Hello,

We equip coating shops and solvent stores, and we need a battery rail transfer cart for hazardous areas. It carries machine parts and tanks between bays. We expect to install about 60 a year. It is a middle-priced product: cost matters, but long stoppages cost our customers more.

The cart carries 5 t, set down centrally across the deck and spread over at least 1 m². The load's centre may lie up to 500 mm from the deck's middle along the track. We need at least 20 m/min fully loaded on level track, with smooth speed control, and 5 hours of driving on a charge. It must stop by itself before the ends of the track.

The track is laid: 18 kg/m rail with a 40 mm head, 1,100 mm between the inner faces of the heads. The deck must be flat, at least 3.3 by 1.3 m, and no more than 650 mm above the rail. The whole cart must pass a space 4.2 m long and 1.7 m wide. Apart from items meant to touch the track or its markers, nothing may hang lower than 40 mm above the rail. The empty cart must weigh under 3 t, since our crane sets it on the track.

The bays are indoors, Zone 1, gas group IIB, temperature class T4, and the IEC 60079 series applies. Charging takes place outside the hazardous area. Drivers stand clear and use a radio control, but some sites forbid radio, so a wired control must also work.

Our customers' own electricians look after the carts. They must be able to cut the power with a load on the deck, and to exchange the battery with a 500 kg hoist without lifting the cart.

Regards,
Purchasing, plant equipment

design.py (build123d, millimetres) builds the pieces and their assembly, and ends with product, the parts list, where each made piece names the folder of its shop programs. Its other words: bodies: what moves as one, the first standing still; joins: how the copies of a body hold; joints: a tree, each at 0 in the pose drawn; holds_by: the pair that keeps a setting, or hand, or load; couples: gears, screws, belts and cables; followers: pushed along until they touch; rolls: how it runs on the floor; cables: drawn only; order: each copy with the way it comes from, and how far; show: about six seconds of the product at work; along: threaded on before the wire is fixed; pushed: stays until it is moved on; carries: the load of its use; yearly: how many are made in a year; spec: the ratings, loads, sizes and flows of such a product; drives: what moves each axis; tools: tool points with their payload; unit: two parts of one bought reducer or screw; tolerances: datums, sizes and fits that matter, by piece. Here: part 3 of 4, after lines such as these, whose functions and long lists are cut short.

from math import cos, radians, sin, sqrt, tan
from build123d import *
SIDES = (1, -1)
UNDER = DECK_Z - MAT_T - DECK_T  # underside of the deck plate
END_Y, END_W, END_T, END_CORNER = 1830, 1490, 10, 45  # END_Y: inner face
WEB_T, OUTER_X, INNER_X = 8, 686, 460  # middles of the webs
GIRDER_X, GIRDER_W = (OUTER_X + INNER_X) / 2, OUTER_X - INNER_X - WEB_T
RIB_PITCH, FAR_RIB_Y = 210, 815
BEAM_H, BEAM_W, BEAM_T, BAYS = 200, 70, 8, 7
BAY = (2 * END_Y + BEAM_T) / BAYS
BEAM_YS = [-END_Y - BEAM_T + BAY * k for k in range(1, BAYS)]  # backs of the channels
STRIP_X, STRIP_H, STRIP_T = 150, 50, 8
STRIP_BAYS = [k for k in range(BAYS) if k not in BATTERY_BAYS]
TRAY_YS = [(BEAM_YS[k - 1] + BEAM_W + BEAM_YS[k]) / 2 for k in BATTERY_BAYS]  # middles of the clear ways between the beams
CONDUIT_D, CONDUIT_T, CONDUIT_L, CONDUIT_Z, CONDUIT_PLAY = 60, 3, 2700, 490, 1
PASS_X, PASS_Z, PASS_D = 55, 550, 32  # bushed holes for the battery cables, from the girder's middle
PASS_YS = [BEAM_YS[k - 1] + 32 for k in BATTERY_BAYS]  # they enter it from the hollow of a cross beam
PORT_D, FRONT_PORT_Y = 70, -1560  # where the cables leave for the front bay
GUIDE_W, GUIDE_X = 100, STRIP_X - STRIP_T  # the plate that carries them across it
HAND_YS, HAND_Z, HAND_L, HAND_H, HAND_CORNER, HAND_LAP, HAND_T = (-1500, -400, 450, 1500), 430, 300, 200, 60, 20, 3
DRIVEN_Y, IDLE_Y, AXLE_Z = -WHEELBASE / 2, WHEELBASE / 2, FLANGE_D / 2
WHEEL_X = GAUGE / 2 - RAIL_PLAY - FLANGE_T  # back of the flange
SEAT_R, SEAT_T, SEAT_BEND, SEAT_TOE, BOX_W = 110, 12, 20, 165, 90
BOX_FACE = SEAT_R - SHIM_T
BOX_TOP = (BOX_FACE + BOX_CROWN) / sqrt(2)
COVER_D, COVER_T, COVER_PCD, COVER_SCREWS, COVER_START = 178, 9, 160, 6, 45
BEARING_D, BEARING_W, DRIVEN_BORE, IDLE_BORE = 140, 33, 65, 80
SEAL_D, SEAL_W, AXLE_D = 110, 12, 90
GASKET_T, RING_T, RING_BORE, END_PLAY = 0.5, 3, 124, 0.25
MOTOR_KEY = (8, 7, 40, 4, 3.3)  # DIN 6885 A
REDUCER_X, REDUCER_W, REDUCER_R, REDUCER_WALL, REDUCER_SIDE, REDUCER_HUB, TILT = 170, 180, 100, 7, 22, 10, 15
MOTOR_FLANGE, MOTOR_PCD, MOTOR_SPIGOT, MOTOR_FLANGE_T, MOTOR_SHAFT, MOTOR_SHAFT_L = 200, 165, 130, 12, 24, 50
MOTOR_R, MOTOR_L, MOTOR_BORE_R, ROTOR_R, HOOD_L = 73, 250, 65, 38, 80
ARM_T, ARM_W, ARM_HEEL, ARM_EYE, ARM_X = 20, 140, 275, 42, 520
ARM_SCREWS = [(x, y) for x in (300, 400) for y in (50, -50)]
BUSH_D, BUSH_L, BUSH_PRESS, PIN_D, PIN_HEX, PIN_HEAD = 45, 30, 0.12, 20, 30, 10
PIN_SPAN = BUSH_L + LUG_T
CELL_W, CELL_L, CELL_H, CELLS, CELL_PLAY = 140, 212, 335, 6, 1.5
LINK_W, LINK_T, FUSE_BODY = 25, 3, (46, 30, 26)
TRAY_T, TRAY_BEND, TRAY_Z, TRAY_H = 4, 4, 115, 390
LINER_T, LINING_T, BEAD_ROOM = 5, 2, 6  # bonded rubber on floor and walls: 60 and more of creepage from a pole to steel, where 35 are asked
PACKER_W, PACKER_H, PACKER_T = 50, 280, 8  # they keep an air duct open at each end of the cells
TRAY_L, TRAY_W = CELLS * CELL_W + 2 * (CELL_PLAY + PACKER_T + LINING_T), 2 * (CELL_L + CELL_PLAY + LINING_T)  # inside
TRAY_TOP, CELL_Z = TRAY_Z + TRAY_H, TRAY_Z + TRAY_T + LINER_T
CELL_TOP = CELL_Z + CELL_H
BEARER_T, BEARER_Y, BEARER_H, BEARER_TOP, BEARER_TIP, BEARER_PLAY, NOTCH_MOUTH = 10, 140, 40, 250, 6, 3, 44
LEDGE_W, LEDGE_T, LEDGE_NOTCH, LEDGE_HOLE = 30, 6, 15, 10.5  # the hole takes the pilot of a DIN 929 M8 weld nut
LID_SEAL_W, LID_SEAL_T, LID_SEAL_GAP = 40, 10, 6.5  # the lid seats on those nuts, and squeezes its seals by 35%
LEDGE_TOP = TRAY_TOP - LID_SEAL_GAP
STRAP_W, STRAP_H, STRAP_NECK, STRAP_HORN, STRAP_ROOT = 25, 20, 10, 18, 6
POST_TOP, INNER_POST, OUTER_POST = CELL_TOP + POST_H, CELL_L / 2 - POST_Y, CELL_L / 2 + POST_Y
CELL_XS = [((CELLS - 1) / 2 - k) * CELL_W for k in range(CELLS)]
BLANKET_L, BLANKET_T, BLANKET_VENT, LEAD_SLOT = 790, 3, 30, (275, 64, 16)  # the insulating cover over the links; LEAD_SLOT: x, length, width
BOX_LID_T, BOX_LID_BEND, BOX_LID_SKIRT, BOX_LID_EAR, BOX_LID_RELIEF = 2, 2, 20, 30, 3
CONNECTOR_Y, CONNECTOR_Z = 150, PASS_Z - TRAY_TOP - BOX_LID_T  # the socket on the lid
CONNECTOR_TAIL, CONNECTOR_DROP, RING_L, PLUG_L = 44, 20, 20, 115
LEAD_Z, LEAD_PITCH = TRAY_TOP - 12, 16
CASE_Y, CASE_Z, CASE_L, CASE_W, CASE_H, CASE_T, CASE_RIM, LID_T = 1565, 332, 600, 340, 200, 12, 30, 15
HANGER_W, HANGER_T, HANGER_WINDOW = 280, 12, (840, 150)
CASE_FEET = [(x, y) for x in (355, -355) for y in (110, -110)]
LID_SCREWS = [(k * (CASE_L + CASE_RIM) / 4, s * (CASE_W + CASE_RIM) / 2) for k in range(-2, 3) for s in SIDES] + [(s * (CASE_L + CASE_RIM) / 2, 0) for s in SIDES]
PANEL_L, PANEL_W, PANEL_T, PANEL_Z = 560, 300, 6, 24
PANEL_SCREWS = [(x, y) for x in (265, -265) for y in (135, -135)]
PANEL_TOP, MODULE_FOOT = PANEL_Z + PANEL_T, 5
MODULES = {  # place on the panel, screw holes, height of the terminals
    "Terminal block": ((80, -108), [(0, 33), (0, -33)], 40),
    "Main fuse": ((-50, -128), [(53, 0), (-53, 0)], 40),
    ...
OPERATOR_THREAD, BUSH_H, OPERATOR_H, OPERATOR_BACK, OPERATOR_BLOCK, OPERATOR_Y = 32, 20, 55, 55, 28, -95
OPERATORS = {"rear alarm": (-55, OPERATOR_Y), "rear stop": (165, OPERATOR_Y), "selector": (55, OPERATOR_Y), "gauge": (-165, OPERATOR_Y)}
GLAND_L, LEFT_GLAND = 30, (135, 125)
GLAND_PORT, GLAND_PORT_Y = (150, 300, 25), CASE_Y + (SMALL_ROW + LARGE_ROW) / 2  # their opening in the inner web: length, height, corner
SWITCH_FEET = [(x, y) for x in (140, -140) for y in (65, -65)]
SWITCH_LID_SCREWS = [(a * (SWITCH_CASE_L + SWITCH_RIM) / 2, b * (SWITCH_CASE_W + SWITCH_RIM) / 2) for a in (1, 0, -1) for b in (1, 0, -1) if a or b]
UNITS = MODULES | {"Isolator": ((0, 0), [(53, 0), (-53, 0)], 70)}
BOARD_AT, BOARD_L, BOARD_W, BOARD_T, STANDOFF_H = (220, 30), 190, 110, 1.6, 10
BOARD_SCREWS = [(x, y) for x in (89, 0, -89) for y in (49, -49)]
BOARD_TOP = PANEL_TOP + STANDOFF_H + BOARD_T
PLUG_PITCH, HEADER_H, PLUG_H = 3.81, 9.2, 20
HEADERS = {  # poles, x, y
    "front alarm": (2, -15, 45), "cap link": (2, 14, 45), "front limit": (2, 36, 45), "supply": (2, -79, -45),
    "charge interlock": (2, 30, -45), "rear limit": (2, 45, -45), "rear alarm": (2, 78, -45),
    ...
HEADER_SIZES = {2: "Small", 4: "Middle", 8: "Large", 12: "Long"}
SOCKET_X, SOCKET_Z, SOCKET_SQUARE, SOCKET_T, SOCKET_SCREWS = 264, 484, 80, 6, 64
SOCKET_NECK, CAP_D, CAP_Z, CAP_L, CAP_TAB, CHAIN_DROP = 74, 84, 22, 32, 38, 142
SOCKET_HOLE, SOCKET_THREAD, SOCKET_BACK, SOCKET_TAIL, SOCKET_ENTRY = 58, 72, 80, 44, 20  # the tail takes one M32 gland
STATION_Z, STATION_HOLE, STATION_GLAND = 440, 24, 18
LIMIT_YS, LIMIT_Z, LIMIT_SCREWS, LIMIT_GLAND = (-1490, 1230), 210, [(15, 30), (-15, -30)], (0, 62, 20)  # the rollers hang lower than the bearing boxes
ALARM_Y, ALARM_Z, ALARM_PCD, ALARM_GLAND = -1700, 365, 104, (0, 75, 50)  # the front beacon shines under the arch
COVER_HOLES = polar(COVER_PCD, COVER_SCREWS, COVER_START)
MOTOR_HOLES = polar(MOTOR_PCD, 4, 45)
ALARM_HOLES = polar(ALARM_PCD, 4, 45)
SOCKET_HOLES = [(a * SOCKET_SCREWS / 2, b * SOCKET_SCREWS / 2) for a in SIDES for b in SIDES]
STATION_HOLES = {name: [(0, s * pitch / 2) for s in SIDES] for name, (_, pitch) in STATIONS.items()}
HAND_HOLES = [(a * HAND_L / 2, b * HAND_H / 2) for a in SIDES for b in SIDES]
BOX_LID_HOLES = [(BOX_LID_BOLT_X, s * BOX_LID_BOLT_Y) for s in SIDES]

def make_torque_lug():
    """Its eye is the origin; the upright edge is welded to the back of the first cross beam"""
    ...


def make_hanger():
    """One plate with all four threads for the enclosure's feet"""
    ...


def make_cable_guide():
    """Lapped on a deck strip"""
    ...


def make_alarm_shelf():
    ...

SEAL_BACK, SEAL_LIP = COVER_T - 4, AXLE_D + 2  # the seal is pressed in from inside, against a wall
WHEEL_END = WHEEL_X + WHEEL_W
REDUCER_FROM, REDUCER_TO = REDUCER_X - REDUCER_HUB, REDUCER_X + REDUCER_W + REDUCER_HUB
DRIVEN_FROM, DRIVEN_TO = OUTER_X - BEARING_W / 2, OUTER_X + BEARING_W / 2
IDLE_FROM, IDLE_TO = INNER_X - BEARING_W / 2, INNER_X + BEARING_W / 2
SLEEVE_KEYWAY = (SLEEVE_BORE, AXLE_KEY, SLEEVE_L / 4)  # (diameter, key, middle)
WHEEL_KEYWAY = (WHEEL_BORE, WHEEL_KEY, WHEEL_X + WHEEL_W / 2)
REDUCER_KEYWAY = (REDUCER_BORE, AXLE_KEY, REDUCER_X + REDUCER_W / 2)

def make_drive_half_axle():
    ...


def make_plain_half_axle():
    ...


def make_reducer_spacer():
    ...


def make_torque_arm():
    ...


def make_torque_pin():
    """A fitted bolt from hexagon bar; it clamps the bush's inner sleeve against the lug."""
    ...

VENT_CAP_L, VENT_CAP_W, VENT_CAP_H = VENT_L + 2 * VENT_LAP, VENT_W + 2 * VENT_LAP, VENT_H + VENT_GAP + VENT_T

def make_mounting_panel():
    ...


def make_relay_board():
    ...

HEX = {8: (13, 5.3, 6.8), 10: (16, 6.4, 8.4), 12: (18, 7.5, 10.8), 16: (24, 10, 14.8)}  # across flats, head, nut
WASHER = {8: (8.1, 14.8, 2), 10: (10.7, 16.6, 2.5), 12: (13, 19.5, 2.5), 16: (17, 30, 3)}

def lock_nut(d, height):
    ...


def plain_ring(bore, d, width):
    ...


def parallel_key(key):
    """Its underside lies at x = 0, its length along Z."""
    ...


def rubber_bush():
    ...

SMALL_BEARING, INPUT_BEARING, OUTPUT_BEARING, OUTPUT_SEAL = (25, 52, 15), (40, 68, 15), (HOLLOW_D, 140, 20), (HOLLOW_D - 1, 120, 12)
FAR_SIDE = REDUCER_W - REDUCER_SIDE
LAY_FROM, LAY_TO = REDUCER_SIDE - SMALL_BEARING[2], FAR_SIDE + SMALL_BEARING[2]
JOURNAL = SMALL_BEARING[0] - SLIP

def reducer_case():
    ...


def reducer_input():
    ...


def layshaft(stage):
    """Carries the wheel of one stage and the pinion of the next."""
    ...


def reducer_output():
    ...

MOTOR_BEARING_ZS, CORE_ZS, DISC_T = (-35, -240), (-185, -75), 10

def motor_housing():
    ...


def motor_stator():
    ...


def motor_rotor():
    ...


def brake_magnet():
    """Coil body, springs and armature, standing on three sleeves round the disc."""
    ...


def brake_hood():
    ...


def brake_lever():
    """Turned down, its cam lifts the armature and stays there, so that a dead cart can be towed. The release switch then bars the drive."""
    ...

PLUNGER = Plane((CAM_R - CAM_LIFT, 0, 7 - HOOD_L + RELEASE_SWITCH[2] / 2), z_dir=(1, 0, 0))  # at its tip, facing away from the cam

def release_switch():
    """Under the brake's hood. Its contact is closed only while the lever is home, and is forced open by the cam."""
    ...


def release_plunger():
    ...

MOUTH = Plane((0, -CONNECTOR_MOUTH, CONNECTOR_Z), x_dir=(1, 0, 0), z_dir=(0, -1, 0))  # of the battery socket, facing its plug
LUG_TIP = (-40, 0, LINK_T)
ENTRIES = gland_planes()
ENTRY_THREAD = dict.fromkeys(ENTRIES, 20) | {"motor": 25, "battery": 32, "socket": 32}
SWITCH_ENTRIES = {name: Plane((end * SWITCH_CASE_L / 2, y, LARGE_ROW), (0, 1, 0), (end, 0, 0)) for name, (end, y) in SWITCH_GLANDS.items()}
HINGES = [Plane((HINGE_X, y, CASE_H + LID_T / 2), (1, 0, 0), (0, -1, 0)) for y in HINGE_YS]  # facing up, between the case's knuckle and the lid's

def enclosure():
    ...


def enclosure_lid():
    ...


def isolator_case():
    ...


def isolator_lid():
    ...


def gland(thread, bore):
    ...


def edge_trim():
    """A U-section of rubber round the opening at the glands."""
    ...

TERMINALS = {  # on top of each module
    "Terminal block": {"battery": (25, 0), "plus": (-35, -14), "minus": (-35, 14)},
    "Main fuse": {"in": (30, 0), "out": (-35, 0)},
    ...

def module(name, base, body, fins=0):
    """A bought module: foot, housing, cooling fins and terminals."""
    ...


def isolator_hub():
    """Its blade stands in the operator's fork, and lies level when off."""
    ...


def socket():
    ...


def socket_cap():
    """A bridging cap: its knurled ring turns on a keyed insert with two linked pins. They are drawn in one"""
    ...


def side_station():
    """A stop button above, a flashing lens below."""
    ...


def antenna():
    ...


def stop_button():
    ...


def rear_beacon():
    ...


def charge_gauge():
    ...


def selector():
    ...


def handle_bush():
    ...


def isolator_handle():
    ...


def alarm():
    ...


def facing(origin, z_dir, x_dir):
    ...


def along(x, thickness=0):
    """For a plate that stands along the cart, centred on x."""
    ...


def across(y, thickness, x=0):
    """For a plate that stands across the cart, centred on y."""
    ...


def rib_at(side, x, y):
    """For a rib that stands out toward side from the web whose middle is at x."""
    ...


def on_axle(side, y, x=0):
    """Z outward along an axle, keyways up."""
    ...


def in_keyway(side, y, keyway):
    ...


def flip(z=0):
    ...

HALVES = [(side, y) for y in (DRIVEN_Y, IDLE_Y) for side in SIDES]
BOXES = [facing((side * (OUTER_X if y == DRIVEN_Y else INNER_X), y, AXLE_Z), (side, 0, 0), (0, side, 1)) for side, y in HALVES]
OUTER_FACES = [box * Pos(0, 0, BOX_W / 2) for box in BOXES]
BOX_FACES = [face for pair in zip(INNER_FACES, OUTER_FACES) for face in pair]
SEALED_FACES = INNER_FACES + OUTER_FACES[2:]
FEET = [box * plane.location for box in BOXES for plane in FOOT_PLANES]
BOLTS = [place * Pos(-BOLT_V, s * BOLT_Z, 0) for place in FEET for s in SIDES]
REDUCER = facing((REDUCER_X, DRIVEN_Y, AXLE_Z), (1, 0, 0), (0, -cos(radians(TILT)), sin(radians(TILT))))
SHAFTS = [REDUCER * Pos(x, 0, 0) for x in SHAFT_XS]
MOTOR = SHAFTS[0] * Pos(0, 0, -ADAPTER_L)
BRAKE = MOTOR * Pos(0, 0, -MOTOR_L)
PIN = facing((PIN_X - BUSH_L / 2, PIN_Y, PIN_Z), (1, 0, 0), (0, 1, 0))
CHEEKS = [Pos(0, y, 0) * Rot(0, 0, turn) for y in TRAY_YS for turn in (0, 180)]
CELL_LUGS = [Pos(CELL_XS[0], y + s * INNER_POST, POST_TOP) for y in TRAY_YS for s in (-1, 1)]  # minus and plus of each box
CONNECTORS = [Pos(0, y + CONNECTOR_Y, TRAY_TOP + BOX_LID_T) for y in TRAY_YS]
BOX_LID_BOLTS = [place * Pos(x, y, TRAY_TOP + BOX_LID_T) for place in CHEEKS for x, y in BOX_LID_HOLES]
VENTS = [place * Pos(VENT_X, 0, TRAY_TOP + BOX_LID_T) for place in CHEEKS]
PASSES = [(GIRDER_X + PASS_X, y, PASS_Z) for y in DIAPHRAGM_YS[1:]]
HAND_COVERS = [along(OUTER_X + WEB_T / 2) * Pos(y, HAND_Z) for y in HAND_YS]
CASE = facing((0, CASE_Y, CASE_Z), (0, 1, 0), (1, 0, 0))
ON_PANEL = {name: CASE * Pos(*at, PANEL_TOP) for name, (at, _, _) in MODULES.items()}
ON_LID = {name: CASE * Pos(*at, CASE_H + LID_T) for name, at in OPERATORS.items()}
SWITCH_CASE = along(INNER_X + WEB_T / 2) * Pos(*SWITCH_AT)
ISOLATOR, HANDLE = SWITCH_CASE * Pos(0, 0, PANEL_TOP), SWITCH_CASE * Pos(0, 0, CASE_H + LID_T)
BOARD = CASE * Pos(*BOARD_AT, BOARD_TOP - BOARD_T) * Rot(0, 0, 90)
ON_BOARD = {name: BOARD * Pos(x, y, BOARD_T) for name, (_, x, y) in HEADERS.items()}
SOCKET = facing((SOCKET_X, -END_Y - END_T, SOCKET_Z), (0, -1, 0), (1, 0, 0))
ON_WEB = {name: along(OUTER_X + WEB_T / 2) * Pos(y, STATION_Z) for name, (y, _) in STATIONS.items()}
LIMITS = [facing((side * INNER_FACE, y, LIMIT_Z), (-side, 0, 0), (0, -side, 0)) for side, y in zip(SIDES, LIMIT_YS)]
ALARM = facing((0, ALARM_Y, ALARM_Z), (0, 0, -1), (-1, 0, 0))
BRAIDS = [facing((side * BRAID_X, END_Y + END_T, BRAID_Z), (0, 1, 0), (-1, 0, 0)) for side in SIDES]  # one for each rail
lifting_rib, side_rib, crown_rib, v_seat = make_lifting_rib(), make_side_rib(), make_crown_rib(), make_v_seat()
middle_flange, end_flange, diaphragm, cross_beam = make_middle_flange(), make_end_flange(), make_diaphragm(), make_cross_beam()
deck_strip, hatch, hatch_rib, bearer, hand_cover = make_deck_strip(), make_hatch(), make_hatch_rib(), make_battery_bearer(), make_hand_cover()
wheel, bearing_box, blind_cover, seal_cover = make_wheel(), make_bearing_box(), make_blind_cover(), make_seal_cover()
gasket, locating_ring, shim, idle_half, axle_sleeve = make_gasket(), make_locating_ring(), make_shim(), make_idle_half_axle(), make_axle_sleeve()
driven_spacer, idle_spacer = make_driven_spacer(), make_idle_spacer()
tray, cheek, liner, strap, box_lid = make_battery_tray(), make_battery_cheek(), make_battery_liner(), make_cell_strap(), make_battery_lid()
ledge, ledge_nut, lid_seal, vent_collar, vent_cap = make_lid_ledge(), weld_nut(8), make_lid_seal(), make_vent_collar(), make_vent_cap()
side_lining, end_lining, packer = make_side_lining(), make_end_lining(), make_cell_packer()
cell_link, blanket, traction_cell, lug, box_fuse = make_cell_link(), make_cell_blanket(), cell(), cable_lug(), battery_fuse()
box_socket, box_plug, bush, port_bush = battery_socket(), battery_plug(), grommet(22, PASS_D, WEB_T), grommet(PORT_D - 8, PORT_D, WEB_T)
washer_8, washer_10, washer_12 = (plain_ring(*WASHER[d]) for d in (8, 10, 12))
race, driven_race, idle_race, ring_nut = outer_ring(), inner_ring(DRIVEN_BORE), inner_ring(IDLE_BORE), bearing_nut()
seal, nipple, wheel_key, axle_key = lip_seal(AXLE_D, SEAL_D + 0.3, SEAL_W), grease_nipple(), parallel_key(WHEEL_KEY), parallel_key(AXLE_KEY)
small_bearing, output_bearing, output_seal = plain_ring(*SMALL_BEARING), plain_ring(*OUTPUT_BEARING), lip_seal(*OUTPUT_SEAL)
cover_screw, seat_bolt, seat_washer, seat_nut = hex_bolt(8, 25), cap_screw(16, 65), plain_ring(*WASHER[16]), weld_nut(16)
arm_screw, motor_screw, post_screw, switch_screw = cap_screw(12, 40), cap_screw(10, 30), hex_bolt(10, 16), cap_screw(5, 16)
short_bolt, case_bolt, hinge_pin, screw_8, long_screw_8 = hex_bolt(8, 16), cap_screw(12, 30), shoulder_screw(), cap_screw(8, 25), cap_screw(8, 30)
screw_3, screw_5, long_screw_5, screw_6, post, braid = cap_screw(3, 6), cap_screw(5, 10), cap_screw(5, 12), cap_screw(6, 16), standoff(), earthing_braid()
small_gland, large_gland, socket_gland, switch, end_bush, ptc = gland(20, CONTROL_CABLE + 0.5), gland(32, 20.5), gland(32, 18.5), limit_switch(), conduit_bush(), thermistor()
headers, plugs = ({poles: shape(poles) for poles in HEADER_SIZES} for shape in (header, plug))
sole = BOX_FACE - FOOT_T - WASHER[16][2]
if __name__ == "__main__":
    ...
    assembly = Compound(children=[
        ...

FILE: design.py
        *[facing((0, y, UNDER - BEAM_H / 2), (0, 1, 0), (1, 0, 0)) * cross_beam for y in BEAM_YS],  # Cross beam
        *[Pos(0, k * BAY - END_Y, UNDER) * along(side * STRIP_X, STRIP_T) * deck_strip for side in SIDES for k in STRIP_BAYS],  # Deck strip
        *[rib_at(side, side * OUTER_X, y) * lifting_rib for side in SIDES for y in (DRIVEN_Y - RIB_PITCH, FAR_RIB_Y)],  # Lifting rib
        *[rib_at(side, side * OUTER_X, DRIVEN_Y + RIB_PITCH) * side_rib for side in SIDES],  # Side rib
        *[rib_at(side, side * OUTER_X, DRIVEN_Y) * crown_rib for side in SIDES],  # Crown rib
        *[rib_at(-side, side * INNER_X, IDLE_Y) * crown_rib for side in SIDES],  # Crown rib
        *[place * v_seat for place in BOXES],  # V seat
        PIN * Pos(0, 0, BUSH_L) * make_torque_lug(),  # Torque lug-1
        Pos(0, FRONT_PORT_Y, CONDUIT_Z) * along(GUIDE_X, STRIP_T) * make_cable_guide(),  # Cable guide-1
        CASE * Pos(0, 0, -HANGER_T) * make_hanger(),  # Hanger-1
        *[across(y + s * BEARER_Y, BEARER_T) * bearer for y in TRAY_YS for s in SIDES],  # Battery bearer
        ALARM * Rot(0, 180, 0) * make_alarm_shelf(),  # Alarm shelf-1

        on_axle(1, DRIVEN_Y) * make_drive_half_axle(),  # Drive half axle-1
        on_axle(-1, DRIVEN_Y) * make_plain_half_axle(),  # Plain half axle-1
        *[on_axle(side, IDLE_Y) * idle_half for side in SIDES],  # Idle half axle
        *[on_axle(1, y) * axle_sleeve for y in (DRIVEN_Y, IDLE_Y)],  # Axle sleeve
        *[in_keyway(side, y, SLEEVE_KEYWAY) * axle_key for side, y in HALVES],  # Axle key

        in_keyway(1, DRIVEN_Y, REDUCER_KEYWAY) * axle_key,  # Axle key-5
        *[in_keyway(side, y, WHEEL_KEYWAY) * wheel_key for side, y in HALVES],  # Wheel key
        *[on_axle(side, y, WHEEL_X) * wheel for side, y in HALVES],  # Wheel
        *[on_axle(side, DRIVEN_Y, WHEEL_END) * driven_spacer for side in SIDES],  # Driven spacer
        *[on_axle(side, IDLE_Y, IDLE_TO) * idle_spacer for side in SIDES],  # Idle spacer
        on_axle(1, DRIVEN_Y, REDUCER_TO + 0.2) * make_reducer_spacer(),  # Reducer spacer-1
        *[place * bearing_box for place in BOXES],  # Bearing box
        *[place * race for place in BOXES[:2]],  # Driven outer ring
        *[place * driven_race for place in BOXES[:2]],  # Driven inner ring
        *[place * race for place in BOXES[2:]],  # Idle outer ring
        *[place * idle_race for place in BOXES[2:]],  # Idle inner ring
        *[on_axle(side, DRIVEN_Y, DRIVEN_TO) * ring_nut for side in SIDES],  # Bearing nut
        *[place * Pos(0, 0, z) * locating_ring for place in BOXES[::2] for z in (-BEARING_W / 2 - RING_T, BEARING_W / 2)],  # Locating ring
        *[place * gasket for place in BOX_FACES],  # Gasket
        *[place * Pos(0, 0, GASKET_T) * blind_cover for place in OUTER_FACES[:2]],  # Blind cover
        *[place * Pos(0, 0, GASKET_T) * seal_cover for place in SEALED_FACES],  # Seal cover
        *[place * Pos(0, 0, GASKET_T + SEAL_BACK - SEAL_W) * seal for place in SEALED_FACES],  # Lip seal
        *[place * Pos(x, y, GASKET_T + COVER_T) * washer_8 for place in BOX_FACES for x, y in COVER_HOLES],  # Spring washer
        *[place * Pos(x, y, GASKET_T + COVER_T + WASHER[8][2]) * cover_screw for place in BOX_FACES for x, y in COVER_HOLES],  # Cover screw
        *[place * facing((BOX_TOP / sqrt(2), BOX_TOP / sqrt(2), 0), (1, 1, 0), (0, 0, way)) * nipple for place, way in zip(BOXES, (1, 1, -1, -1))],  # Grease nipple
        *[place * Pos(0, 0, BOX_FACE) * shim for place in FEET],  # Shim
        *[place * flip(sole) * seat_bolt for place in BOLTS],  # Seat bolt
        *[place * Pos(0, 0, sole) * seat_washer for place in BOLTS],  # Seat washer
        *[place * Pos(0, 0, SEAT_R + SEAT_T) * seat_nut for place in BOLTS],  # Seat nut

        REDUCER * reducer_case(),  # Reducer case-1
        SHAFTS[0] * reducer_input(),  # Reducer input-1
        SHAFTS[1] * layshaft(0),  # First layshaft-1
        SHAFTS[2] * layshaft(1),  # Second layshaft-1
        on_axle(1, DRIVEN_Y, REDUCER_X) * reducer_output(),  # Reducer output-1
        *[place * Pos(0, 0, z) * small_bearing for z, places in ((FAR_SIDE, SHAFTS[:3]), (LAY_FROM, SHAFTS[1:3])) for place in places],  # Layshaft bearing
        SHAFTS[0] * Pos(0, 0, LAY_FROM) * plain_ring(*INPUT_BEARING),  # Input bearing-1
        *[REDUCER * Pos(0, 0, z) * output_bearing for z in (REDUCER_SIDE - OUTPUT_BEARING[2], FAR_SIDE)],  # Output bearing
        *[REDUCER * place * output_seal for place in (flip(OUTPUT_SEAL[2] - REDUCER_HUB), Pos(0, 0, REDUCER_W + REDUCER_HUB - OUTPUT_SEAL[2]))],  # Output seal
        MOTOR * motor_housing(),  # Motor housing-1
        MOTOR * motor_stator(),  # Motor stator-1
        *[MOTOR * Rot(0, 0, 120 * k) * ptc for k in range(3)],  # Thermistor
        MOTOR * motor_rotor(),  # Motor rotor-1
        *[MOTOR * Pos(0, 0, z) * small_bearing for z in MOTOR_BEARING_ZS],  # Motor bearing
        MOTOR * Pos(0, 0, MOTOR_BEARING_ZS[1] + SMALL_BEARING[2]) * plain_ring(56, 100, 4),  # Hall board-1
        MOTOR * Pos(0, 0, -MOTOR_L - DISC_T - 0.5) * plain_ring(JOURNAL, 96, DISC_T),  # Brake disc-1
        BRAKE * brake_magnet(),  # Brake magnet-1
        BRAKE * brake_hood(),  # Brake hood-1
        BRAKE * brake_lever(),  # Brake lever-1
        BRAKE * release_switch(),  # Release switch-1
        BRAKE * PLUNGER.location * release_plunger(),  # Release plunger-1
        MOTOR * Pos(MOTOR_SHAFT / 2 - MOTOR_KEY[3], 0, MOTOR_SHAFT_L / 2) * parallel_key(MOTOR_KEY),  # Motor key-1
        *[MOTOR * Pos(x, y, 0) * flip(-MOTOR_FLANGE_T) * washer_10 for x, y in MOTOR_HOLES],  # Small lock washer
        *[MOTOR * Pos(x, y, 0) * flip(-MOTOR_FLANGE_T - WASHER[10][2]) * motor_screw for x, y in MOTOR_HOLES],  # Motor screw
        REDUCER * Pos(0, 0, REDUCER_W) * make_torque_arm(),  # Torque arm-1
        *[REDUCER * Pos(x, y, REDUCER_W + ARM_T) * washer_12 for x, y in ARM_SCREWS],  # Large lock washer
        *[REDUCER * Pos(x, y, REDUCER_W + ARM_T + WASHER[12][2]) * arm_screw for x, y in ARM_SCREWS],  # Arm screw
        PIN * Pos(0, 0, BUSH_L / 2) * rubber_bush(),  # Arm bush-1
        PIN * make_torque_pin(),  # Torque pin-1
        PIN * Pos(0, 0, PIN_SPAN) * seat_washer,  # Pin washer-1
        PIN * Pos(0, 0, PIN_SPAN + WASHER[16][2]) * lock_nut(16, 19.6),  # Pin nut-1

        *[place * Pos(0, 0, TRAY_Z) * tray for place in CHEEKS],  # Battery tray
        *[place * along(TRAY_L / 2) * cheek for place in CHEEKS],  # Battery cheek
        *[place * Pos(0, 0, LEDGE_TOP - LEDGE_T) * ledge for place in CHEEKS],  # Lid ledge
        *[place * Pos(x, y, LEDGE_TOP) * ledge_nut for place in CHEEKS for x, y in BOX_LID_HOLES],  # Ledge nut
        *[Pos(0, y, TRAY_Z + TRAY_T) * liner for y in TRAY_YS],  # Battery liner
        *[place * across((TRAY_W - LINING_T) / 2, LINING_T) * side_lining for place in CHEEKS],  # Side lining
        *[place * along(TRAY_L / 2 - LINING_T) * end_lining for place in CHEEKS],  # End lining
        *[place * along(TRAY_L / 2 - LINING_T - PACKER_T) * Pos(s * CELL_L / 2, CELL_Z + CELL_H / 2) * packer for place in CHEEKS for s in SIDES],  # Cell packer
        *[Pos(x, y + s * CELL_L / 2, CELL_Z) * Rot(0, 0, 180 * (k % 2 == 0)) * traction_cell for y in TRAY_YS for s in SIDES for k, x in enumerate(CELL_XS)],  # Cell
        *[across(y, STRAP_W) * Pos(0, CELL_TOP) * strap for y in TRAY_YS],  # Cell strap
        *[Pos(x - CELL_W / 2, y + s * (INNER_POST if k % 2 else OUTER_POST), POST_TOP) * cell_link for y in TRAY_YS for s in SIDES for k, x in enumerate(CELL_XS[:-1])],  # Cell link
        *[Pos(CELL_XS[-1], y, POST_TOP) * Rot(0, 0, 90) * box_fuse for y in TRAY_YS],  # Battery fuse
        *[place * lug for place in CELL_LUGS],  # Cable lug
        *[Pos(x, y + s * post_y, POST_TOP + LINK_T) * post_screw for y in TRAY_YS for s in SIDES for x in CELL_XS for post_y in (INNER_POST, OUTER_POST)],  # Post screw
        *[Pos(0, y, POST_TOP + LINK_T + HEX[10][1]) * blanket for y in TRAY_YS],  # Cell blanket
        *[Pos(0, y, TRAY_TOP) * box_lid for y in TRAY_YS],  # Battery lid
        *[place * vent_collar for place in VENTS],  # Vent collar
        *[place * flip(VENT_CAP_H) * vent_cap for place in VENTS],  # Vent cap
        *[place * Pos(0, 0, TRAY_TOP - LID_SEAL_T) * lid_seal for place in CHEEKS],  # Lid seal
        *[place * washer_8 for place in BOX_LID_BOLTS],  # Spring washer
        *[place * Pos(0, 0, WASHER[8][2]) * short_bolt for place in BOX_LID_BOLTS],  # Battery lid bolt
        *[place * box_socket for place in CONNECTORS],  # Battery socket
        *[place * Pos(x, y) * flip(-BOX_LID_T) * screw_5 for place in CONNECTORS for x, y in SOCKET_HOLES],  # Connector screw
        *[place * MOUTH.location * box_plug for place in CONNECTORS],  # Battery plug
        *[along(INNER_X, WEB_T) * Pos(y, PASS_Z) * bush for y in PASS_YS],  # Grommet
        *[facing((x, y - WEB_T / 2, z), (0, 1, 0), (1, 0, 0)) * bush for x, y, z in PASSES],  # Grommet
        *[along(x, WEB_T) * Pos(FRONT_PORT_Y, CONDUIT_Z) * port_bush for x in (INNER_X, GUIDE_X)],  # Port grommet
        along(INNER_X, WEB_T) * Pos(GLAND_PORT_Y, CASE_Z) * edge_trim(),  # Edge trim-1
        *[place * hand_cover for place in HAND_COVERS],  # Hand cover
        *[place * Pos(x, y, HAND_T) * long_screw_5 for place in HAND_COVERS for x, y in HAND_HOLES],  # Hand cover screw
        *[facing((GIRDER_X, end * CONDUIT_L / 2, CONDUIT_Z), (0, end, 0), (1, 0, 0)) * end_bush for end in SIDES],  # Conduit bush

        CASE * enclosure(),  # Enclosure-1
        CASE * Pos(0, 0, CASE_H) * enclosure_lid(),  # Enclosure lid-1
        *[CASE * plane.location * hinge_pin for plane in HINGES],  # Hinge pin
        *[CASE * Pos(x, y, CASE_H + LID_T) * motor_screw for x, y in LID_SCREWS],  # Lid screw
        *[CASE * Pos(x, y, LID_T) * washer_12 for x, y in CASE_FEET],  # Large lock washer
        *[CASE * Pos(x, y, LID_T + WASHER[12][2]) * case_bolt for x, y in CASE_FEET],  # Enclosure bolt
        *[CASE * plane.location * small_gland for name, plane in ENTRIES.items() if ENTRY_THREAD[name] == 20],  # Gland
        CASE * ENTRIES["motor"].location * gland(25, 16.5),  # Motor gland-1
        CASE * ENTRIES["battery"].location * large_gland,  # Battery gland-1
        CASE * ENTRIES["socket"].location * socket_gland,  # Socket gland-1
        CASE * Pos(0, 0, PANEL_Z) * make_mounting_panel(),  # Mounting panel-1
        *[CASE * Pos(x, y, PANEL_TOP) * screw_6 for x, y in PANEL_SCREWS],  # Panel screw
        ON_PANEL["Terminal block"] * module("Terminal block", (104, 80), (104, 50)),  # Terminal block-1
        ON_PANEL["Main fuse"] * module("Main fuse", (120, 36), (92, 36)),  # Main fuse-1
        ON_PANEL["Charge fuse"] * module("Charge fuse", (100, 30), (72, 30)),  # Charge fuse-1
        ON_PANEL["Control fuse"] * module("Control fuse", (100, 30), (72, 30)),  # Control fuse-1
        ON_PANEL["Safety relay"] * module("Safety relay", (45, 120), (45, 92)),  # Safety relay-1
        ON_PANEL["Thermistor relay"] * module("Thermistor relay", (23, 120), (23, 92)),  # Thermistor relay-1
        ON_PANEL["Contactor"] * module("Contactor", (90, 50), (60, 50)),  # Contactor-1
        ON_PANEL["Charge contactor"] * module("Charge contactor", (90, 50), (60, 50)),  # Charge contactor-1
        ON_PANEL["Precharge resistor"] * module("Precharge resistor", (80, 24), (50, 22)),  # Precharge resistor-1
        ON_PANEL["Motor controller"] * module("Motor controller", (140, 210), (130, 170), fins=8),  # Motor controller-1
        ON_PANEL["Converter"] * module("Converter", (120, 70), (92, 70), fins=5),  # Converter-1
        ON_PANEL["Radio receiver"] * module("Radio receiver", (100, 70), (72, 70)),  # Radio receiver-1
        *[ON_PANEL[name] * Pos(x, y, MODULE_FOOT) * screw_5 for name, (_, holes, _) in MODULES.items() for x, y in holes],  # Module screw
        *[BOARD * Pos(x, y, -STANDOFF_H) * post for x, y in BOARD_SCREWS],  # Standoff
        BOARD * make_relay_board(),  # Relay board-1
        *[BOARD * Pos(x, y, BOARD_T) * screw_3 for x, y in BOARD_SCREWS],  # Board screw
        *[place * headers[2] for name, place in ON_BOARD.items() if HEADERS[name][0] == 2],  # Small header
        *[place * headers[4] for name, place in ON_BOARD.items() if HEADERS[name][0] == 4],  # Middle header
        *[place * headers[8] for name, place in ON_BOARD.items() if HEADERS[name][0] == 8],  # Large header
        *[place * headers[12] for name, place in ON_BOARD.items() if HEADERS[name][0] == 12],  # Long header
        *[place * plugs[2] for name, place in ON_BOARD.items() if HEADERS[name][0] == 2],  # Small plug
        *[place * plugs[4] for name, place in ON_BOARD.items() if HEADERS[name][0] == 4],  # Middle plug
        *[place * plugs[8] for name, place in ON_BOARD.items() if HEADERS[name][0] == 8],  # Large plug
        *[place * plugs[12] for name, place in ON_BOARD.items() if HEADERS[name][0] == 12],  # Long plug
        ON_LID["gauge"] * charge_gauge(),  # Charge gauge-1
        ON_LID["rear stop"] * stop_button(),  # Stop button-1
        ON_LID["selector"] * selector(),  # Selector-1
        ON_LID["rear alarm"] * rear_beacon(),  # Rear beacon-1

        SOCKET * socket(),  # Socket-1
        SOCKET * Pos(0, 0, CAP_Z) * socket_cap(),  # Socket cap-1
        SOCKET * flip(-SOCKET_BACK) * socket_gland,  # Socket gland-2
        *[SOCKET * Pos(x, y, SOCKET_T) * long_screw_5 for x, y in SOCKET_HOLES],  # Fitting screw
        ON_WEB["side station"] * side_station(),  # Side station-1
        ON_WEB["antenna"] * antenna(),  # Antenna-1
        *[ON_WEB[name] * Pos(x, y, MODULE_FOOT) * long_screw_5 for name, holes in STATION_HOLES.items() for x, y in holes],  # Fitting screw
        *[place * switch for place in LIMITS],  # Limit switch
        *[place * Pos(x, y, MODULE_FOOT) * long_screw_5 for place in LIMITS for x, y in LIMIT_SCREWS],  # Fitting screw
        ALARM * alarm(),  # Alarm-1
        *[ALARM * Pos(x, y, 8) * screw_6 for x, y in ALARM_HOLES],  # Alarm screw
        *[place * braid for place in BRAIDS],  # Earthing braid
        *[place * Pos(0, 0, 3) * washer_8 for place in BRAIDS],  # Spring washer
        *[place * Pos(0, 0, 3 + WASHER[8][2]) * short_bolt for place in BRAIDS],  # Earth screw

        SWITCH_CASE * isolator_case(),  # Isolator case-1
        *[SWITCH_CASE * Pos(x, y, LID_T) * washer_8 for x, y in SWITCH_FEET],  # Spring washer
        *[SWITCH_CASE * Pos(x, y, LID_T + WASHER[8][2]) * screw_8 for x, y in SWITCH_FEET],  # Isolator bolt
        *[SWITCH_CASE * plane.location * large_gland for plane in SWITCH_ENTRIES.values()],  # Battery gland
        ISOLATOR * module("Isolator", (120, 90), (90, 90)),  # Isolator-1
        ISOLATOR * isolator_hub(),  # Isolator hub-1
        *[ISOLATOR * Pos(x, y, MODULE_FOOT) * switch_screw for x, y in UNITS["Isolator"][1]],  # Isolator screw
        SWITCH_CASE * Pos(0, 0, CASE_H) * isolator_lid(),  # Isolator lid-1
        *[HANDLE * Pos(x, y) * long_screw_8 for x, y in SWITCH_LID_SCREWS],  # Isolator lid screw
        HANDLE * handle_bush(),  # Handle bush-1
        HANDLE * isolator_handle(),  # Isolator handle-1
    ])


# ---------------------------------------------------------------- cables

def point(place, x=0, y=0, z=0):
    return (place * Pos(x, y, z)).position


def cable(d, corners, finish="black rubber"):
    """A cable along straight runs, with bends of a little over three diameters."""
    corners = [Vector(c) for c in corners]
    ways = [(b - a).normalized() for a, b in zip(corners, corners[1:])]
    through = [(corners[0], ways[0])]
    for corner, before, after in zip(corners[1:], ways, ways[1:]):
        if (angle := before.get_angle(after)) < 0.1:
            through.append((corner, after))
        else:
            reach = 3.2 * d * tan(radians(angle / 2))
            through += [(corner - before * reach, before), (corner + after * reach, after)]
    through.append((corners[-1], ways[-1]))
    return {"d": d, "finish": finish, "through": [["frame", [round(v, 1) for v in at], [round(v, 3) for v in way]] for at, way in through]}


def level(at, z):
    return Vector(at.X, at.Y, z)


def terminal(unit, name):
    """In the axes of the case that holds the unit."""
    if unit == "board":
        _, x, y = HEADERS[name]
        return Vector(BOARD_AT[0] - y, BOARD_AT[1] + x, BOARD_TOP + PLUG_H)
    (x, y), _, top = UNITS[unit]
    return Vector(x, y, PANEL_TOP + top) + Vector(TERMINALS[unit][name])


def in_case(*corners):
    return [point(CASE, *corner) for corner in corners]


def jumper(d, start, end, height, finish, via=()):
    """A wire inside the enclosure, arched from one terminal to another."""
    a, b = terminal(*start), terminal(*end)
    return cable(d, in_case(a, level(a, height), *[(x, y, height) for x, y in via], level(b, height), b), finish)


def lid_wire(d, name, unit, pole, via=()):
    """From a control on the lid to the hinge side, and there in a loop that lets the lid swing open."""
    (x, y), z, end = OPERATORS[name], CASE_H - 34 + 8 * list(OPERATORS).index(name), terminal(unit, pole)
    side, foot_y = CASE_L / 2 - CASE_T - 12, CASE_W / 2 - CASE_T - 10
    loop = [(x, y + OPERATOR_BLOCK / 2, z), (x, y + 40, z), (side, y + 40, z), (side, foot_y, z), (side - 65, foot_y, z), *via]
    return cable(d, in_case(*loop, level(end, loop[-1][2]), end), GREY)


def leaving(entry, unit, pole, via=()):
    """From a terminal out through a gland."""
    plane, start = ENTRIES[entry], terminal(unit, pole)
    inside, outside = (plane.origin + plane.z_dir * reach for reach in (-CASE_T - 2 * ENTRY_THREAD[entry] + 10, GLAND_L))
    return in_case(start, level(start, via[0][2] if via else inside.Z), *via, inside, plane.origin, outside)


def through_gland(place, plane):
    """From the end of a cable's sheath, just inside a case, out through its gland."""
    return [point(place * plane.location, z=z) for z in (-CASE_T, GLAND_L)]


def cores(d, place, plane, offset, end, finish, via=()):
    """Cores that leave their sheath just inside a gland and drop onto a terminal."""
    start, end = plane.origin - plane.z_dir * CASE_T + Vector(0, *offset), terminal(*end)
    return cable(d, [point(place, *corner) for corner in (start, *[(x, y, start.Z) for x, y in via], level(end, start.Z), end)], finish)


LANES = {"socket": (14, SOCKET_Z - CONDUIT_Z), "side station": (11, 15), "motor": (-3, -16), "front alarm": (-4, 6),
         "front limit": (-1, 17), "hall": (-17, -7), "brake": (-15, 6)}  # each cable's place in the conduit


def forward(entry, turn_x, *start):
    """From the enclosure straight into the right girder, and along its conduit."""
    out, (a, b) = leaving(entry, *start) if start else through_gland(CASE, ENTRIES[entry]), LANES[entry]
    x, z = GIRDER_X + a, CONDUIT_Z + b
    return [*out, (turn_x, out[-1].Y, out[-1].Z), (x, CONDUIT_L / 2 + 50, z), (x, CONDUIT_L / 2, z), (x, -CONDUIT_L / 2, z)]


def through_port(entry, x):
    """Out of the girder and across the front bay to x."""
    a, b = LANES[entry]
    return [(across_x, FRONT_PORT_Y - a, CONDUIT_Z + b) for across_x in (GIRDER_X + a, INNER_X, x)]


def to_motor(entry, gland_at):
    tip, y = point(MOTOR, *gland_at), FRONT_PORT_Y - LANES[entry][0]
    return [*through_port(entry, tip.X), (tip.X, y, tip.Z + (tip.Y - y) * tan(radians(TILT))), tip]


def to_socket():
    return [*through_port("socket", SOCKET_X), *[point(SOCKET, z=z - SOCKET_BACK) for z in (-GLAND_L, SOCKET_ENTRY)]]


def to_side_station():
    (a, b), end = LANES["side station"], point(ON_WEB["side station"], z=-STATION_GLAND)
    return [(GIRDER_X + a, -CONDUIT_L / 2 - 40, CONDUIT_Z + b), (end.X - 40, FRONT_PORT_Y, CONDUIT_Z + b), end - Vector(40, 0, 0), end]


def to_antenna():
    out, end = leaving("antenna", "Radio receiver", "antenna", [(225, -135, 91)]), point(ON_WEB["antenna"], z=-STATION_GLAND)
    return [*out, (INNER_X + 28, out[-1].Y, out[-1].Z), (INNER_X + 28, end.Y, end.Z), end]


def to_rear_limit():
    """Along the foot of the enclosure, out at its left and forward through the hanger's window."""
    y, z, x = CASE_W / 2 - CASE_T - 8, LEFT_GLAND[1], 25 - HANGER_WINDOW[0] / 2
    out = leaving("rear limit", "board", "rear limit", [(200, y, z), (-200, y, z)])
    return [*out, (x, out[-1].Y, out[-1].Z), (x, CASE_Y + 50, CASE_Z), (x, CASE_Y - 50, CASE_Z), level(REAR_LIMIT, CASE_Z), REAR_LIMIT]


def battery_lead(box, plus):
    """From an end post up through the blanket to the socket's tail; long enough to lay the lid aside."""
    tip, y = point(CELL_LUGS[2 * box + plus], *LUG_TIP), TRAY_YS[box] + CONNECTOR_Y
    x = LEAD_PITCH * (plus - 0.5)
    return cable(9, [tip, tip - Vector(15, 0, 0), (LEAD_SLOT[0] - 20, tip.Y, LEAD_Z), (x, tip.Y, LEAD_Z), (x, y - sqrt(CONNECTOR_TAIL ** 2 / 4 - x ** 2), LEAD_Z)], RED if plus else BLUE)


def battery_cable(box, entry):
    """From the plug into the hollow of the beam before it, where it hangs slack and the pulled plug is stowed; then down beside the conduit to the isolator."""
    y, (inside, outside) = PASS_YS[box], through_gland(SWITCH_CASE, SWITCH_ENTRIES[entry])
    slack = [(0, y, PASS_Z), (110, y, PASS_Z), (220, y, PASS_Z - 100), (330, y, PASS_Z), (INNER_X, y, PASS_Z)]
    if box == 0:
        x = GIRDER_X + PASS_X
        down = [(x, y, PASS_Z), PASSES[0], (x, HAND_YS[1] - 120, PASS_Z), (x, HAND_YS[1], outside.Z)]
    else:
        x = GIRDER_X - CONDUIT_D / 2 - 12
        down = [(x, y, PASS_Z), (x, y, outside.Z)]
    return cable(20, [point(CONNECTORS[box] * MOUTH.location, z=PLUG_L), *slack, *down, outside - Vector(0, 40, 0), outside, inside])


def feed_cable():
    """From the isolator up over the idle wheel to the enclosure."""
    (inside, outside), x, way_in = through_gland(SWITCH_CASE, SWITCH_ENTRIES["enclosure"]), GIRDER_X + PASS_X, leaving("battery", "Terminal block", "battery")[::-1]
    up = [outside + Vector(0, 40, 0), (x, HAND_YS[2] - 60, outside.Z), (x, HAND_YS[2] + 60, PASS_Z)]
    return cable(20, [inside, outside, *up, *PASSES[1:], (x, CASE_Y - 80, PASS_Z), (x, way_in[0].Y, way_in[0].Z), *way_in])


def chain():
    a, b = point(SOCKET, 0, 3 - SOCKET_NECK / 2, 13.5), point(SOCKET, 0, -CAP_TAB - 2, CAP_Z + CAP_L + 0.5)
    low, inward = level((a + b) / 2, SOCKET_Z - CHAIN_DROP), (level(b, 0) - level(a, 0)) * 0.2
    through = [(a, (0, 0, -1)), (level(a + inward, low.Z + 30), (0, -0.2, -0.98)), (low, (0, -1, 0)), (level(b - inward, low.Z + 30), (0, -0.2, 0.98)), (b, (0, 0, 1))]
    return {"d": 2.5, "finish": "brass", "through": [["frame", list(at), list(way)] for at, way in through]}


FRONT_LIMIT, REAR_LIMIT = (point(place, *LIMIT_GLAND) for place in LIMITS)
FRONT_ALARM = point(ALARM, *ALARM_GLAND)

RED, BLUE, GREY = "red rubber", "blue rubber", "grey rubber"
SWITCH_CORES = {"rear battery": ("plus in", "link"), "front battery": ("link", "minus in"), "enclosure": ("plus out", "minus out")}  # where plus and minus of each cable end


# ---------------------------------------------------------------- bill of pieces and order of assembly

def copies(name, first, last=None):
    """copies("Wheel", 4) gives Wheel-1 to Wheel-4; copies("Wheel", 3, 4) the last two."""
    return [f"{name}-{k}" for k in (range(1, first + 1) if last is None else range(first, last + 1))]


def made(name, material="mild steel S235", finish="#f7cf00 paint", **more):
    return {name: {"folder": name.lower().replace(" ", "_"), "material": material, "finish": finish, **more}}


def bought(what, finish, material, grams, **more):
    return {"bought": what, "finish": finish, "material": material, "grams": grams, **more}


def thread(d, pitch, start, end, male=False):
    return {"male": male, "d": d, "pitch": pitch, "from": list(start), "to": list(end)}


def put(names, way=None, travel=0, **more):
    step = {"put": [names] if isinstance(names, str) else names, **more}
    return step | {"from": [round(v, 4) for v in way], "travel": travel} if way else step


def group(name, *group_steps):
    return {"group": name, "steps": list(group_steps)}


def apart(names, way, travel):
    return [put(name, way, travel) for name in names]


def axis_of(place):
    return point(place, z=1) - point(place)


ABOVE, BELOW, RIGHT, LEFT, FRONT, REAR = (0, 0, 1), (0, 0, -1), (1, 0, 0), (-1, 0, 0), (0, -1, 0), (0, 1, 0)
BLACK, STEEL, SHAFT_STEEL = "black paint", "steel", "alloy steel 42CrMo4"
REDUCER_UNIT = "three-stage helical gearbox (reducer) 56.6:1, 1000 N m, hollow output 80, input FF165"
MOTOR_UNIT = ("flameproof brushless brake motor 48 V 1.5 kW 1500 rpm, T4, with Hall sensors, three PTC thermistors 130 C, "
              "and spring-applied brake 24 V 30 W 15 N m with latching hand release and positive-opening release switch")
HANDLE_UNIT = "flameproof rotary operator Ex db IIC, M32x1.5 bush with 35 flame path and O-ring, fork coupling, detents at on and off"
ISOLATOR_UNIT = "rotary isolator switch, 2 poles and a through terminal, shrouded, 100 A 48 V DC"
REDUCER_PARTS = ["Reducer case-1", "Reducer input-1", "First layshaft-1", "Second layshaft-1", "Reducer output-1", "Input bearing-1",
                 *copies("Layshaft bearing", 5), *copies("Output bearing", 2), *copies("Output seal", 2)]
MOTOR_PARTS = ["Motor housing-1", "Motor stator-1", "Motor rotor-1", *copies("Motor bearing", 2), "Hall board-1", "Brake disc-1", "Brake magnet-1", "Brake hood-1", "Brake lever-1",
               "Release switch-1", "Release plunger-1", *copies("Thermistor", 3)]
HALF_AXLES = ["Drive half axle-1", "Plain half axle-1", *copies("Idle half axle", 2)]
INNER_RINGS = copies("Driven inner ring", 2) + copies("Idle inner ring", 2)
OUTER_RINGS = copies("Driven outer ring", 2) + copies("Idle outer ring", 2)
SPACERS = copies("Driven spacer", 2) + copies("Idle spacer", 2)
OUTER_WEBS, INNER_WEBS = ["Right web-1", "Left web-1"], ["Ported web-1", "Inner web-1"]
POLE_COUNTS = [poles for poles, _, _ in HEADERS.values()]
HEADER_COPIES, PLUG_COPIES = ([copy for poles, size in HEADER_SIZES.items() for copy in copies(f"{size} {part}", POLE_COUNTS.count(poles))] for part in ("header", "plug"))
BETWEEN_GIRDERS = ["Hanger-1", *copies("Battery bearer", 4)]
STRIPS = {k: [f"Deck strip-{n}", f"Deck strip-{len(STRIP_BAYS) + n}"] for n, k in enumerate(STRIP_BAYS, 1)}


def girder_welds(k):
    """Fillet welds of the right (0) or left (1) girder."""
    inner, outer = INNER_WEBS[k], OUTER_WEBS[k]
    middle, rear, front = f"Middle flange-{k + 1}", *copies("End flange", 2 * k + 1, 2 * k + 2)
    between = [*copies("Diaphragm", 4 * k + 1, 4 * k + 4), middle, rear, front]
    ribs = [*copies("Lifting rib", 2 * k + 1, 2 * k + 2), f"Side rib-{k + 1}", f"Crown rib-{k + 1}"]
    pairs = [(web, other) for web in (inner, outer) for other in ("Deck plate-1", "Front plate-1", "Rear plate-1", *between)]
    pairs += [(other, rib) for rib in ribs for other in (outer, "Deck plate-1")] + [(inner, other) for other in copies("Cross beam", 6) + BETWEEN_GIRDERS]
    pairs += [(flange, f"Diaphragm-{4 * k + n}") for n, flange in enumerate((front, middle, middle, rear), 1)] + [(front, "Front plate-1"), (rear, "Rear plate-1")]
    pairs += [(f"V seat-{k + 1}", outer), (f"V seat-{k + 1}", f"Crown rib-{k + 1}"), (f"V seat-{k + 3}", inner), (f"V seat-{k + 3}", f"Crown rib-{k + 3}"), (f"Crown rib-{k + 3}", inner)]
    return pairs


CROSS_MEMBERS = ["Front plate-1", *copies("Cross beam", 6), "Rear plate-1"]
WELDS = [*girder_welds(0), *girder_welds(1),
         *[("Deck plate-1", other) for other in CROSS_MEMBERS if other != "Cross beam-3"],  # the third lies between the hatches
         *[(other, strip) for k, pair in STRIPS.items() for strip in pair for other in ("Deck plate-1", *CROSS_MEMBERS[k:k + 2])],
         *[("Conduit-1", other) for other in copies("Diaphragm", 4)], ("Cross beam-1", "Torque lug-1"), ("Cable guide-1", "Deck strip-1"), ("Alarm shelf-1", "Front plate-1"),
         *[(f"Seat nut-{k + 1}", f"V seat-{k // 4 + 1}") for k in range(16)], *[(f"Hatch rib-{k + 1}", f"Hatch-{k // 4 + 1}") for k in range(8)],
         *[(f"Battery cheek-{k + a}", f"Battery tray-{k + b}") for k in (0, 2) for a in (1, 2) for b in (1, 2)], copies("Battery tray", 2), copies("Battery tray", 3, 4),
         *[(f"Lid ledge-{k + a}", other) for k in (0, 2) for a in (1, 2) for other in (f"Battery cheek-{k + a}", *copies("Battery tray", k + 1, k + 2))],  # from below
         *[(f"Ledge nut-{k + 1}", f"Lid ledge-{k // 2 + 1}") for k in range(8)],
         *[(f"{name}-{k + 1}", f"Battery lid-{k // 2 + 1}") for name in ("Vent collar", "Vent cap") for k in range(4)]]
GLUED = [*[(f"Battery liner-{k // 2 + 1}", f"Battery tray-{k + 1}") for k in range(4)],  # the seams between the linings are filled with the same acid-proof adhesive
         *[(f"{lining}-{k + 1}", f"{wall}-{k + 1}") for lining, wall in (("Side lining", "Battery tray"), ("End lining", "Battery cheek")) for k in range(4)],
         *[(f"Cell packer-{k + 1}", f"End lining-{k // 2 + 1}") for k in range(8)], *[(f"Lid seal-{k + 1}", f"Battery lid-{k // 2 + 1}") for k in range(4)]]
PRESSED = [*[(axle, f"{name}-{n}") for k, axle in enumerate(HALF_AXLES) for name, n in (("Wheel", k + 1), ("Axle sleeve", k // 2 + 1), ("Wheel key", k + 1), ("Axle key", k + 1))],
           *zip(HALF_AXLES, INNER_RINGS), ("Drive half axle-1", "Axle key-5"), ("Motor rotor-1", "Motor key-1"), ("Torque arm-1", "Arm bush-1"),
           *zip(copies("Lip seal", 6), copies("Seal cover", 6)), *[("Conduit-1", name) for name in copies("Conduit bush", 2)]]  # sleeves and inner rings go on hot
RESTING = [*[(f"Cell blanket-{k + 1}", f"Post screw-{24 * k + n}") for k in (0, 1) for n in (2, 12, 14, 24)],
           *[(f"Cell strap-{k // 12 + 1}", f"Cell-{k + 1}") for k in range(24)],
           *[(f"Battery cheek-{k + a}", f"Battery bearer-{k + b}") for k in (0, 2) for a in (1, 2) for b in (1, 2)],
           *[(f"Hatch-{k}", f"Cross beam-{k + n}") for k in (1, 2) for n in (1, 2)]]


def frame_steps():
    """The frame is welded upside down on its deck plate. Each plate is set against the one before, so none enters a gap of its own size."""
    order, from_rear = [put("Deck plate-1")], [[0, 80, 0], [0, 0, -250]]
    for k in range(BAYS):
        order += [put(STRIPS[k], path=from_rear)] if k in STRIPS else []
        order += [put(f"Cross beam-{k + 1}", path=from_rear)] * (k < BAYS - 1)
    order += [put("Torque lug-1", FRONT, 600), put("Cable guide-1", BELOW, 300)]
    for k, way in enumerate((RIGHT, LEFT)):
        order += [put(INNER_WEBS[k], way, 320), put(copies("Diaphragm", 4 * k + 1, 4 * k + 4), way, 320),
                  put([f"Middle flange-{k + 1}", *copies("End flange", 2 * k + 1, 2 * k + 2)], way, 320), put(OUTER_WEBS[k], way, 100)]
        order += [put(BETWEEN_GIRDERS, BELOW, 400)] * (k == 0)
    order += [put("Conduit-1", FRONT, 3300), put(copies("Lifting rib", 4) + copies("Side rib", 2) + copies("Crown rib", 4), BELOW, 480)]
    for k in range(4):  # each seat gets its nuts on the bench
        nuts = [put(copies("Seat nut", 2 * n + 1, 2 * n + 2), axis_of(FEET[n]), 20) for n in (2 * k, 2 * k + 1)]
        order += [group(f"seat {k + 1}", put(f"V seat-{k + 1}"), *nuts), put(f"@seat {k + 1}", BELOW, 250)]
    return order + [put("Front plate-1", FRONT, 60), put("Rear plate-1", REAR, 60), put("Alarm shelf-1", BELOW, 320)]


def close_box(face, cover, way):
    """Gasket, cover and six screws on one of the eight faces."""
    fasteners = [put(copies(name, 6 * face + 1, 6 * face + 6), way, 40) for name in ("Spring washer", "Cover screw")]
    return [put(f"Gasket-{face + 1}", way, 40), put(cover, way, 60), *fasteners]


def sealed(face, n, way):
    return [group(f"cover {n}", put(f"Seal cover-{n}"), put(f"Lip seal-{n}", -way, 50)), *close_box(face, f"@cover {n}", way)]


def box_steps(k):
    """Bearing box k is built aside, pressed on its journal and, on the driven axle, locked and closed."""
    out, back, driven = Vector(HALVES[k][0], 0, 0), Vector(-HALVES[k][0], 0, 0), k < 2
    rings = [[put(f"Locating ring-{k + n}", out, 90)] if k % 2 == 0 else [] for n in (1, 2)]
    aside = [put(f"Bearing box-{k + 1}"), put(f"Grease nipple-{k + 1}", ABOVE, 20), *sealed(2 * k, k + 1, back),
             *rings[0], put([OUTER_RINGS[k], INNER_RINGS[k]], out, 90), *rings[1]]
    wheel_steps = [put(f"Wheel key-{k + 1}", ABOVE, 30), put(f"Wheel-{k + 1}", out, 240)]
    if driven:
        return [*wheel_steps, put(SPACERS[k], out, 120), group(f"box {k + 1}", *aside), put(f"@box {k + 1}", out, 140),
                put(f"Bearing nut-{k + 1}", out, 50), *close_box(2 * k + 1, f"Blind cover-{k + 1}", out)]
    aside += sealed(2 * k + 1, k + 3, out)
    return [group(f"box {k + 1}", *aside), put(f"@box {k + 1}", out, 260), put(SPACERS[k], out, 180), *wheel_steps]


def axle_steps(k):
    """Halves k and k + 1, keyed and shrunk into their sleeve."""
    order = [put(HALF_AXLES[k]), put(f"Axle key-{k + 1}", ABOVE, 30), put(f"Axle sleeve-{k // 2 + 1}", LEFT, 260)]
    return order + [group(f"half {k + 2}", put(HALF_AXLES[k + 1]), put(f"Axle key-{k + 2}", ABOVE, 30)), put(f"@half {k + 2}", LEFT, 140)]


def seat_steps(n):
    """Four bolts hold each box; each of the eight feet takes two."""
    way, pair = axis_of(FEET[n]), (2 * n + 1, 2 * n + 2)
    return [put(copies("Seat washer", *pair), -way, 10), put(copies("Seat bolt", *pair), -way, 70)]


def battery_steps(k):
    """The box is filled and closed on the bench, lowered in, plugged and covered."""
    cheeks, four = (2 * k + 1, 2 * k + 2), (4 * k + 1, 4 * k + 4)
    cells, ends = copies("Cell", 12 * k + 1, 12 * k + 12), list(zip(cheeks, (LEFT, RIGHT)))
    aside = [put(f"Battery tray-{cheeks[0]}")]
    for n in cheeks:
        aside += [group(f"ledge {n}", put(f"Lid ledge-{n}"), put(copies("Ledge nut", 2 * n - 1, 2 * n), ABOVE, 20)), put(f"@ledge {n}", FRONT, 30)]
    aside += [put(f"Battery tray-{cheeks[1]}", FRONT, 30), put(f"Battery cheek-{cheeks[0]}", RIGHT, 30), put(f"Battery cheek-{cheeks[1]}", LEFT, 30),
              put(f"Battery liner-{k + 1}", ABOVE, 480), put(copies("Side lining", *cheeks), ABOVE, 480)]
    under_ledge = {n: [[30 * back[0], 0, 0], [0, 0, 480]] for n, back in ends}
    for n in cheeks:
        aside += [put(f"End lining-{n}", path=[[2 * under_ledge[n][0][0], 0, 0], [0, 0, 480]]), put(copies("Cell packer", 2 * n - 1, 2 * n), path=under_ledge[n])]
    end_cells = dict(zip(cheeks, (cells[::CELLS], cells[CELLS - 1::CELLS])))  # they go in first, and are pushed under the ledges
    aside += [put(name, path=under_ledge[n]) for n in cheeks for name in end_cells[n]]
    aside += [*apart(cells[1:CELLS - 1] + cells[CELLS + 1:-1], ABOVE, 480), put(f"Cell strap-{k + 1}", ABOVE, 130),
              put([*copies("Cell link", 10 * k + 1, 10 * k + 10), f"Battery fuse-{k + 1}", *copies("Cable lug", *cheeks)], ABOVE, 120),
              put(copies("Post screw", 24 * k + 1, 24 * k + 24), ABOVE, 130), put(f"Cell blanket-{k + 1}", ABOVE, 120),
              group(f"battery lid {k + 1}", put(f"Battery lid-{k + 1}"), put(copies("Vent collar", *cheeks), ABOVE, 40), put(copies("Vent cap", *cheeks), ABOVE, 40),
                    put(copies("Lid seal", *cheeks), BELOW, 30), put(f"Battery socket-{k + 1}", ABOVE, 60), put(copies("Connector screw", *four), BELOW, 30)),
              put(f"@battery lid {k + 1}", ABOVE, 120), put(copies("Spring washer", 4 * k + 49, 4 * k + 52), ABOVE, 90), put(copies("Battery lid bolt", *four), ABOVE, 100)]
    return [group(f"battery {k + 1}", *aside), put(f"@battery {k + 1}", ABOVE, 540), put(f"Battery plug-{k + 1}", path=[[0, -40, 0], [0, 0, 100]]),
            group(f"hatch {k + 1}", put(f"Hatch-{k + 1}"), put(copies("Hatch rib", *four), BELOW, 30)), put(f"@hatch {k + 1}", ABOVE, 80)]


def enclosure_steps():
    board = group("board", put("Relay board-1"), put(HEADER_COPIES, REAR, 20))
    panel = group("panel", put("Mounting panel-1"), put([f"{name}-1" for name in MODULES], REAR, 120), put(copies("Module screw", 26), REAR, 160),
                  put(copies("Standoff", 6), REAR, 30), board, put("@board", REAR, 160), put(copies("Board screw", 6), REAR, 30), put(PLUG_COPIES, REAR, 30))
    lid = group("lid", put("Enclosure lid-1"), put(["Charge gauge-1", "Stop button-1", "Selector-1", "Rear beacon-1"], REAR, 80))
    aside = [put("Enclosure-1"), panel, put("@panel", REAR, 220), put(copies("Panel screw", 4), REAR, 200),
             put([*copies("Gland", 6), "Motor gland-1", "Battery gland-1", "Socket gland-1"], RIGHT, 80), put("Gland-7", LEFT, 80)]
    return [group("controls", *aside), put("@controls", REAR, 300), put(copies("Large lock washer", 5, 8), REAR, 280), put(copies("Enclosure bolt", 4), REAR, 300),
            lid, put("@lid", REAR, 140), put(copies("Hinge pin", 2), path=[[0, 0, 36], [0, 100, 0]]), put(copies("Lid screw", 12), REAR, 100)]


def isolator_steps():
    """The case is fitted out on the bench and goes in through the window in the right web."""
    case = group("isolator case", put("Isolator case-1"), put(["Isolator-1", "Isolator hub-1"], RIGHT, 200), put(copies("Isolator screw", 2), RIGHT, 200),
                 put(copies("Battery gland", 2, 3), FRONT, 60), put("Battery gland-4", REAR, 60))
    lid = group("isolator lid", put("Isolator lid-1"), put(["Handle bush-1", "Isolator handle-1"], RIGHT, 80))
    return [case, put("@isolator case", RIGHT, 300), put(copies("Spring washer", 59, 62), RIGHT, 300), put(copies("Isolator bolt", 4), RIGHT, 300),
            lid, put("@isolator lid", RIGHT, 140), put(copies("Isolator lid screw", 8), RIGHT, 110)]
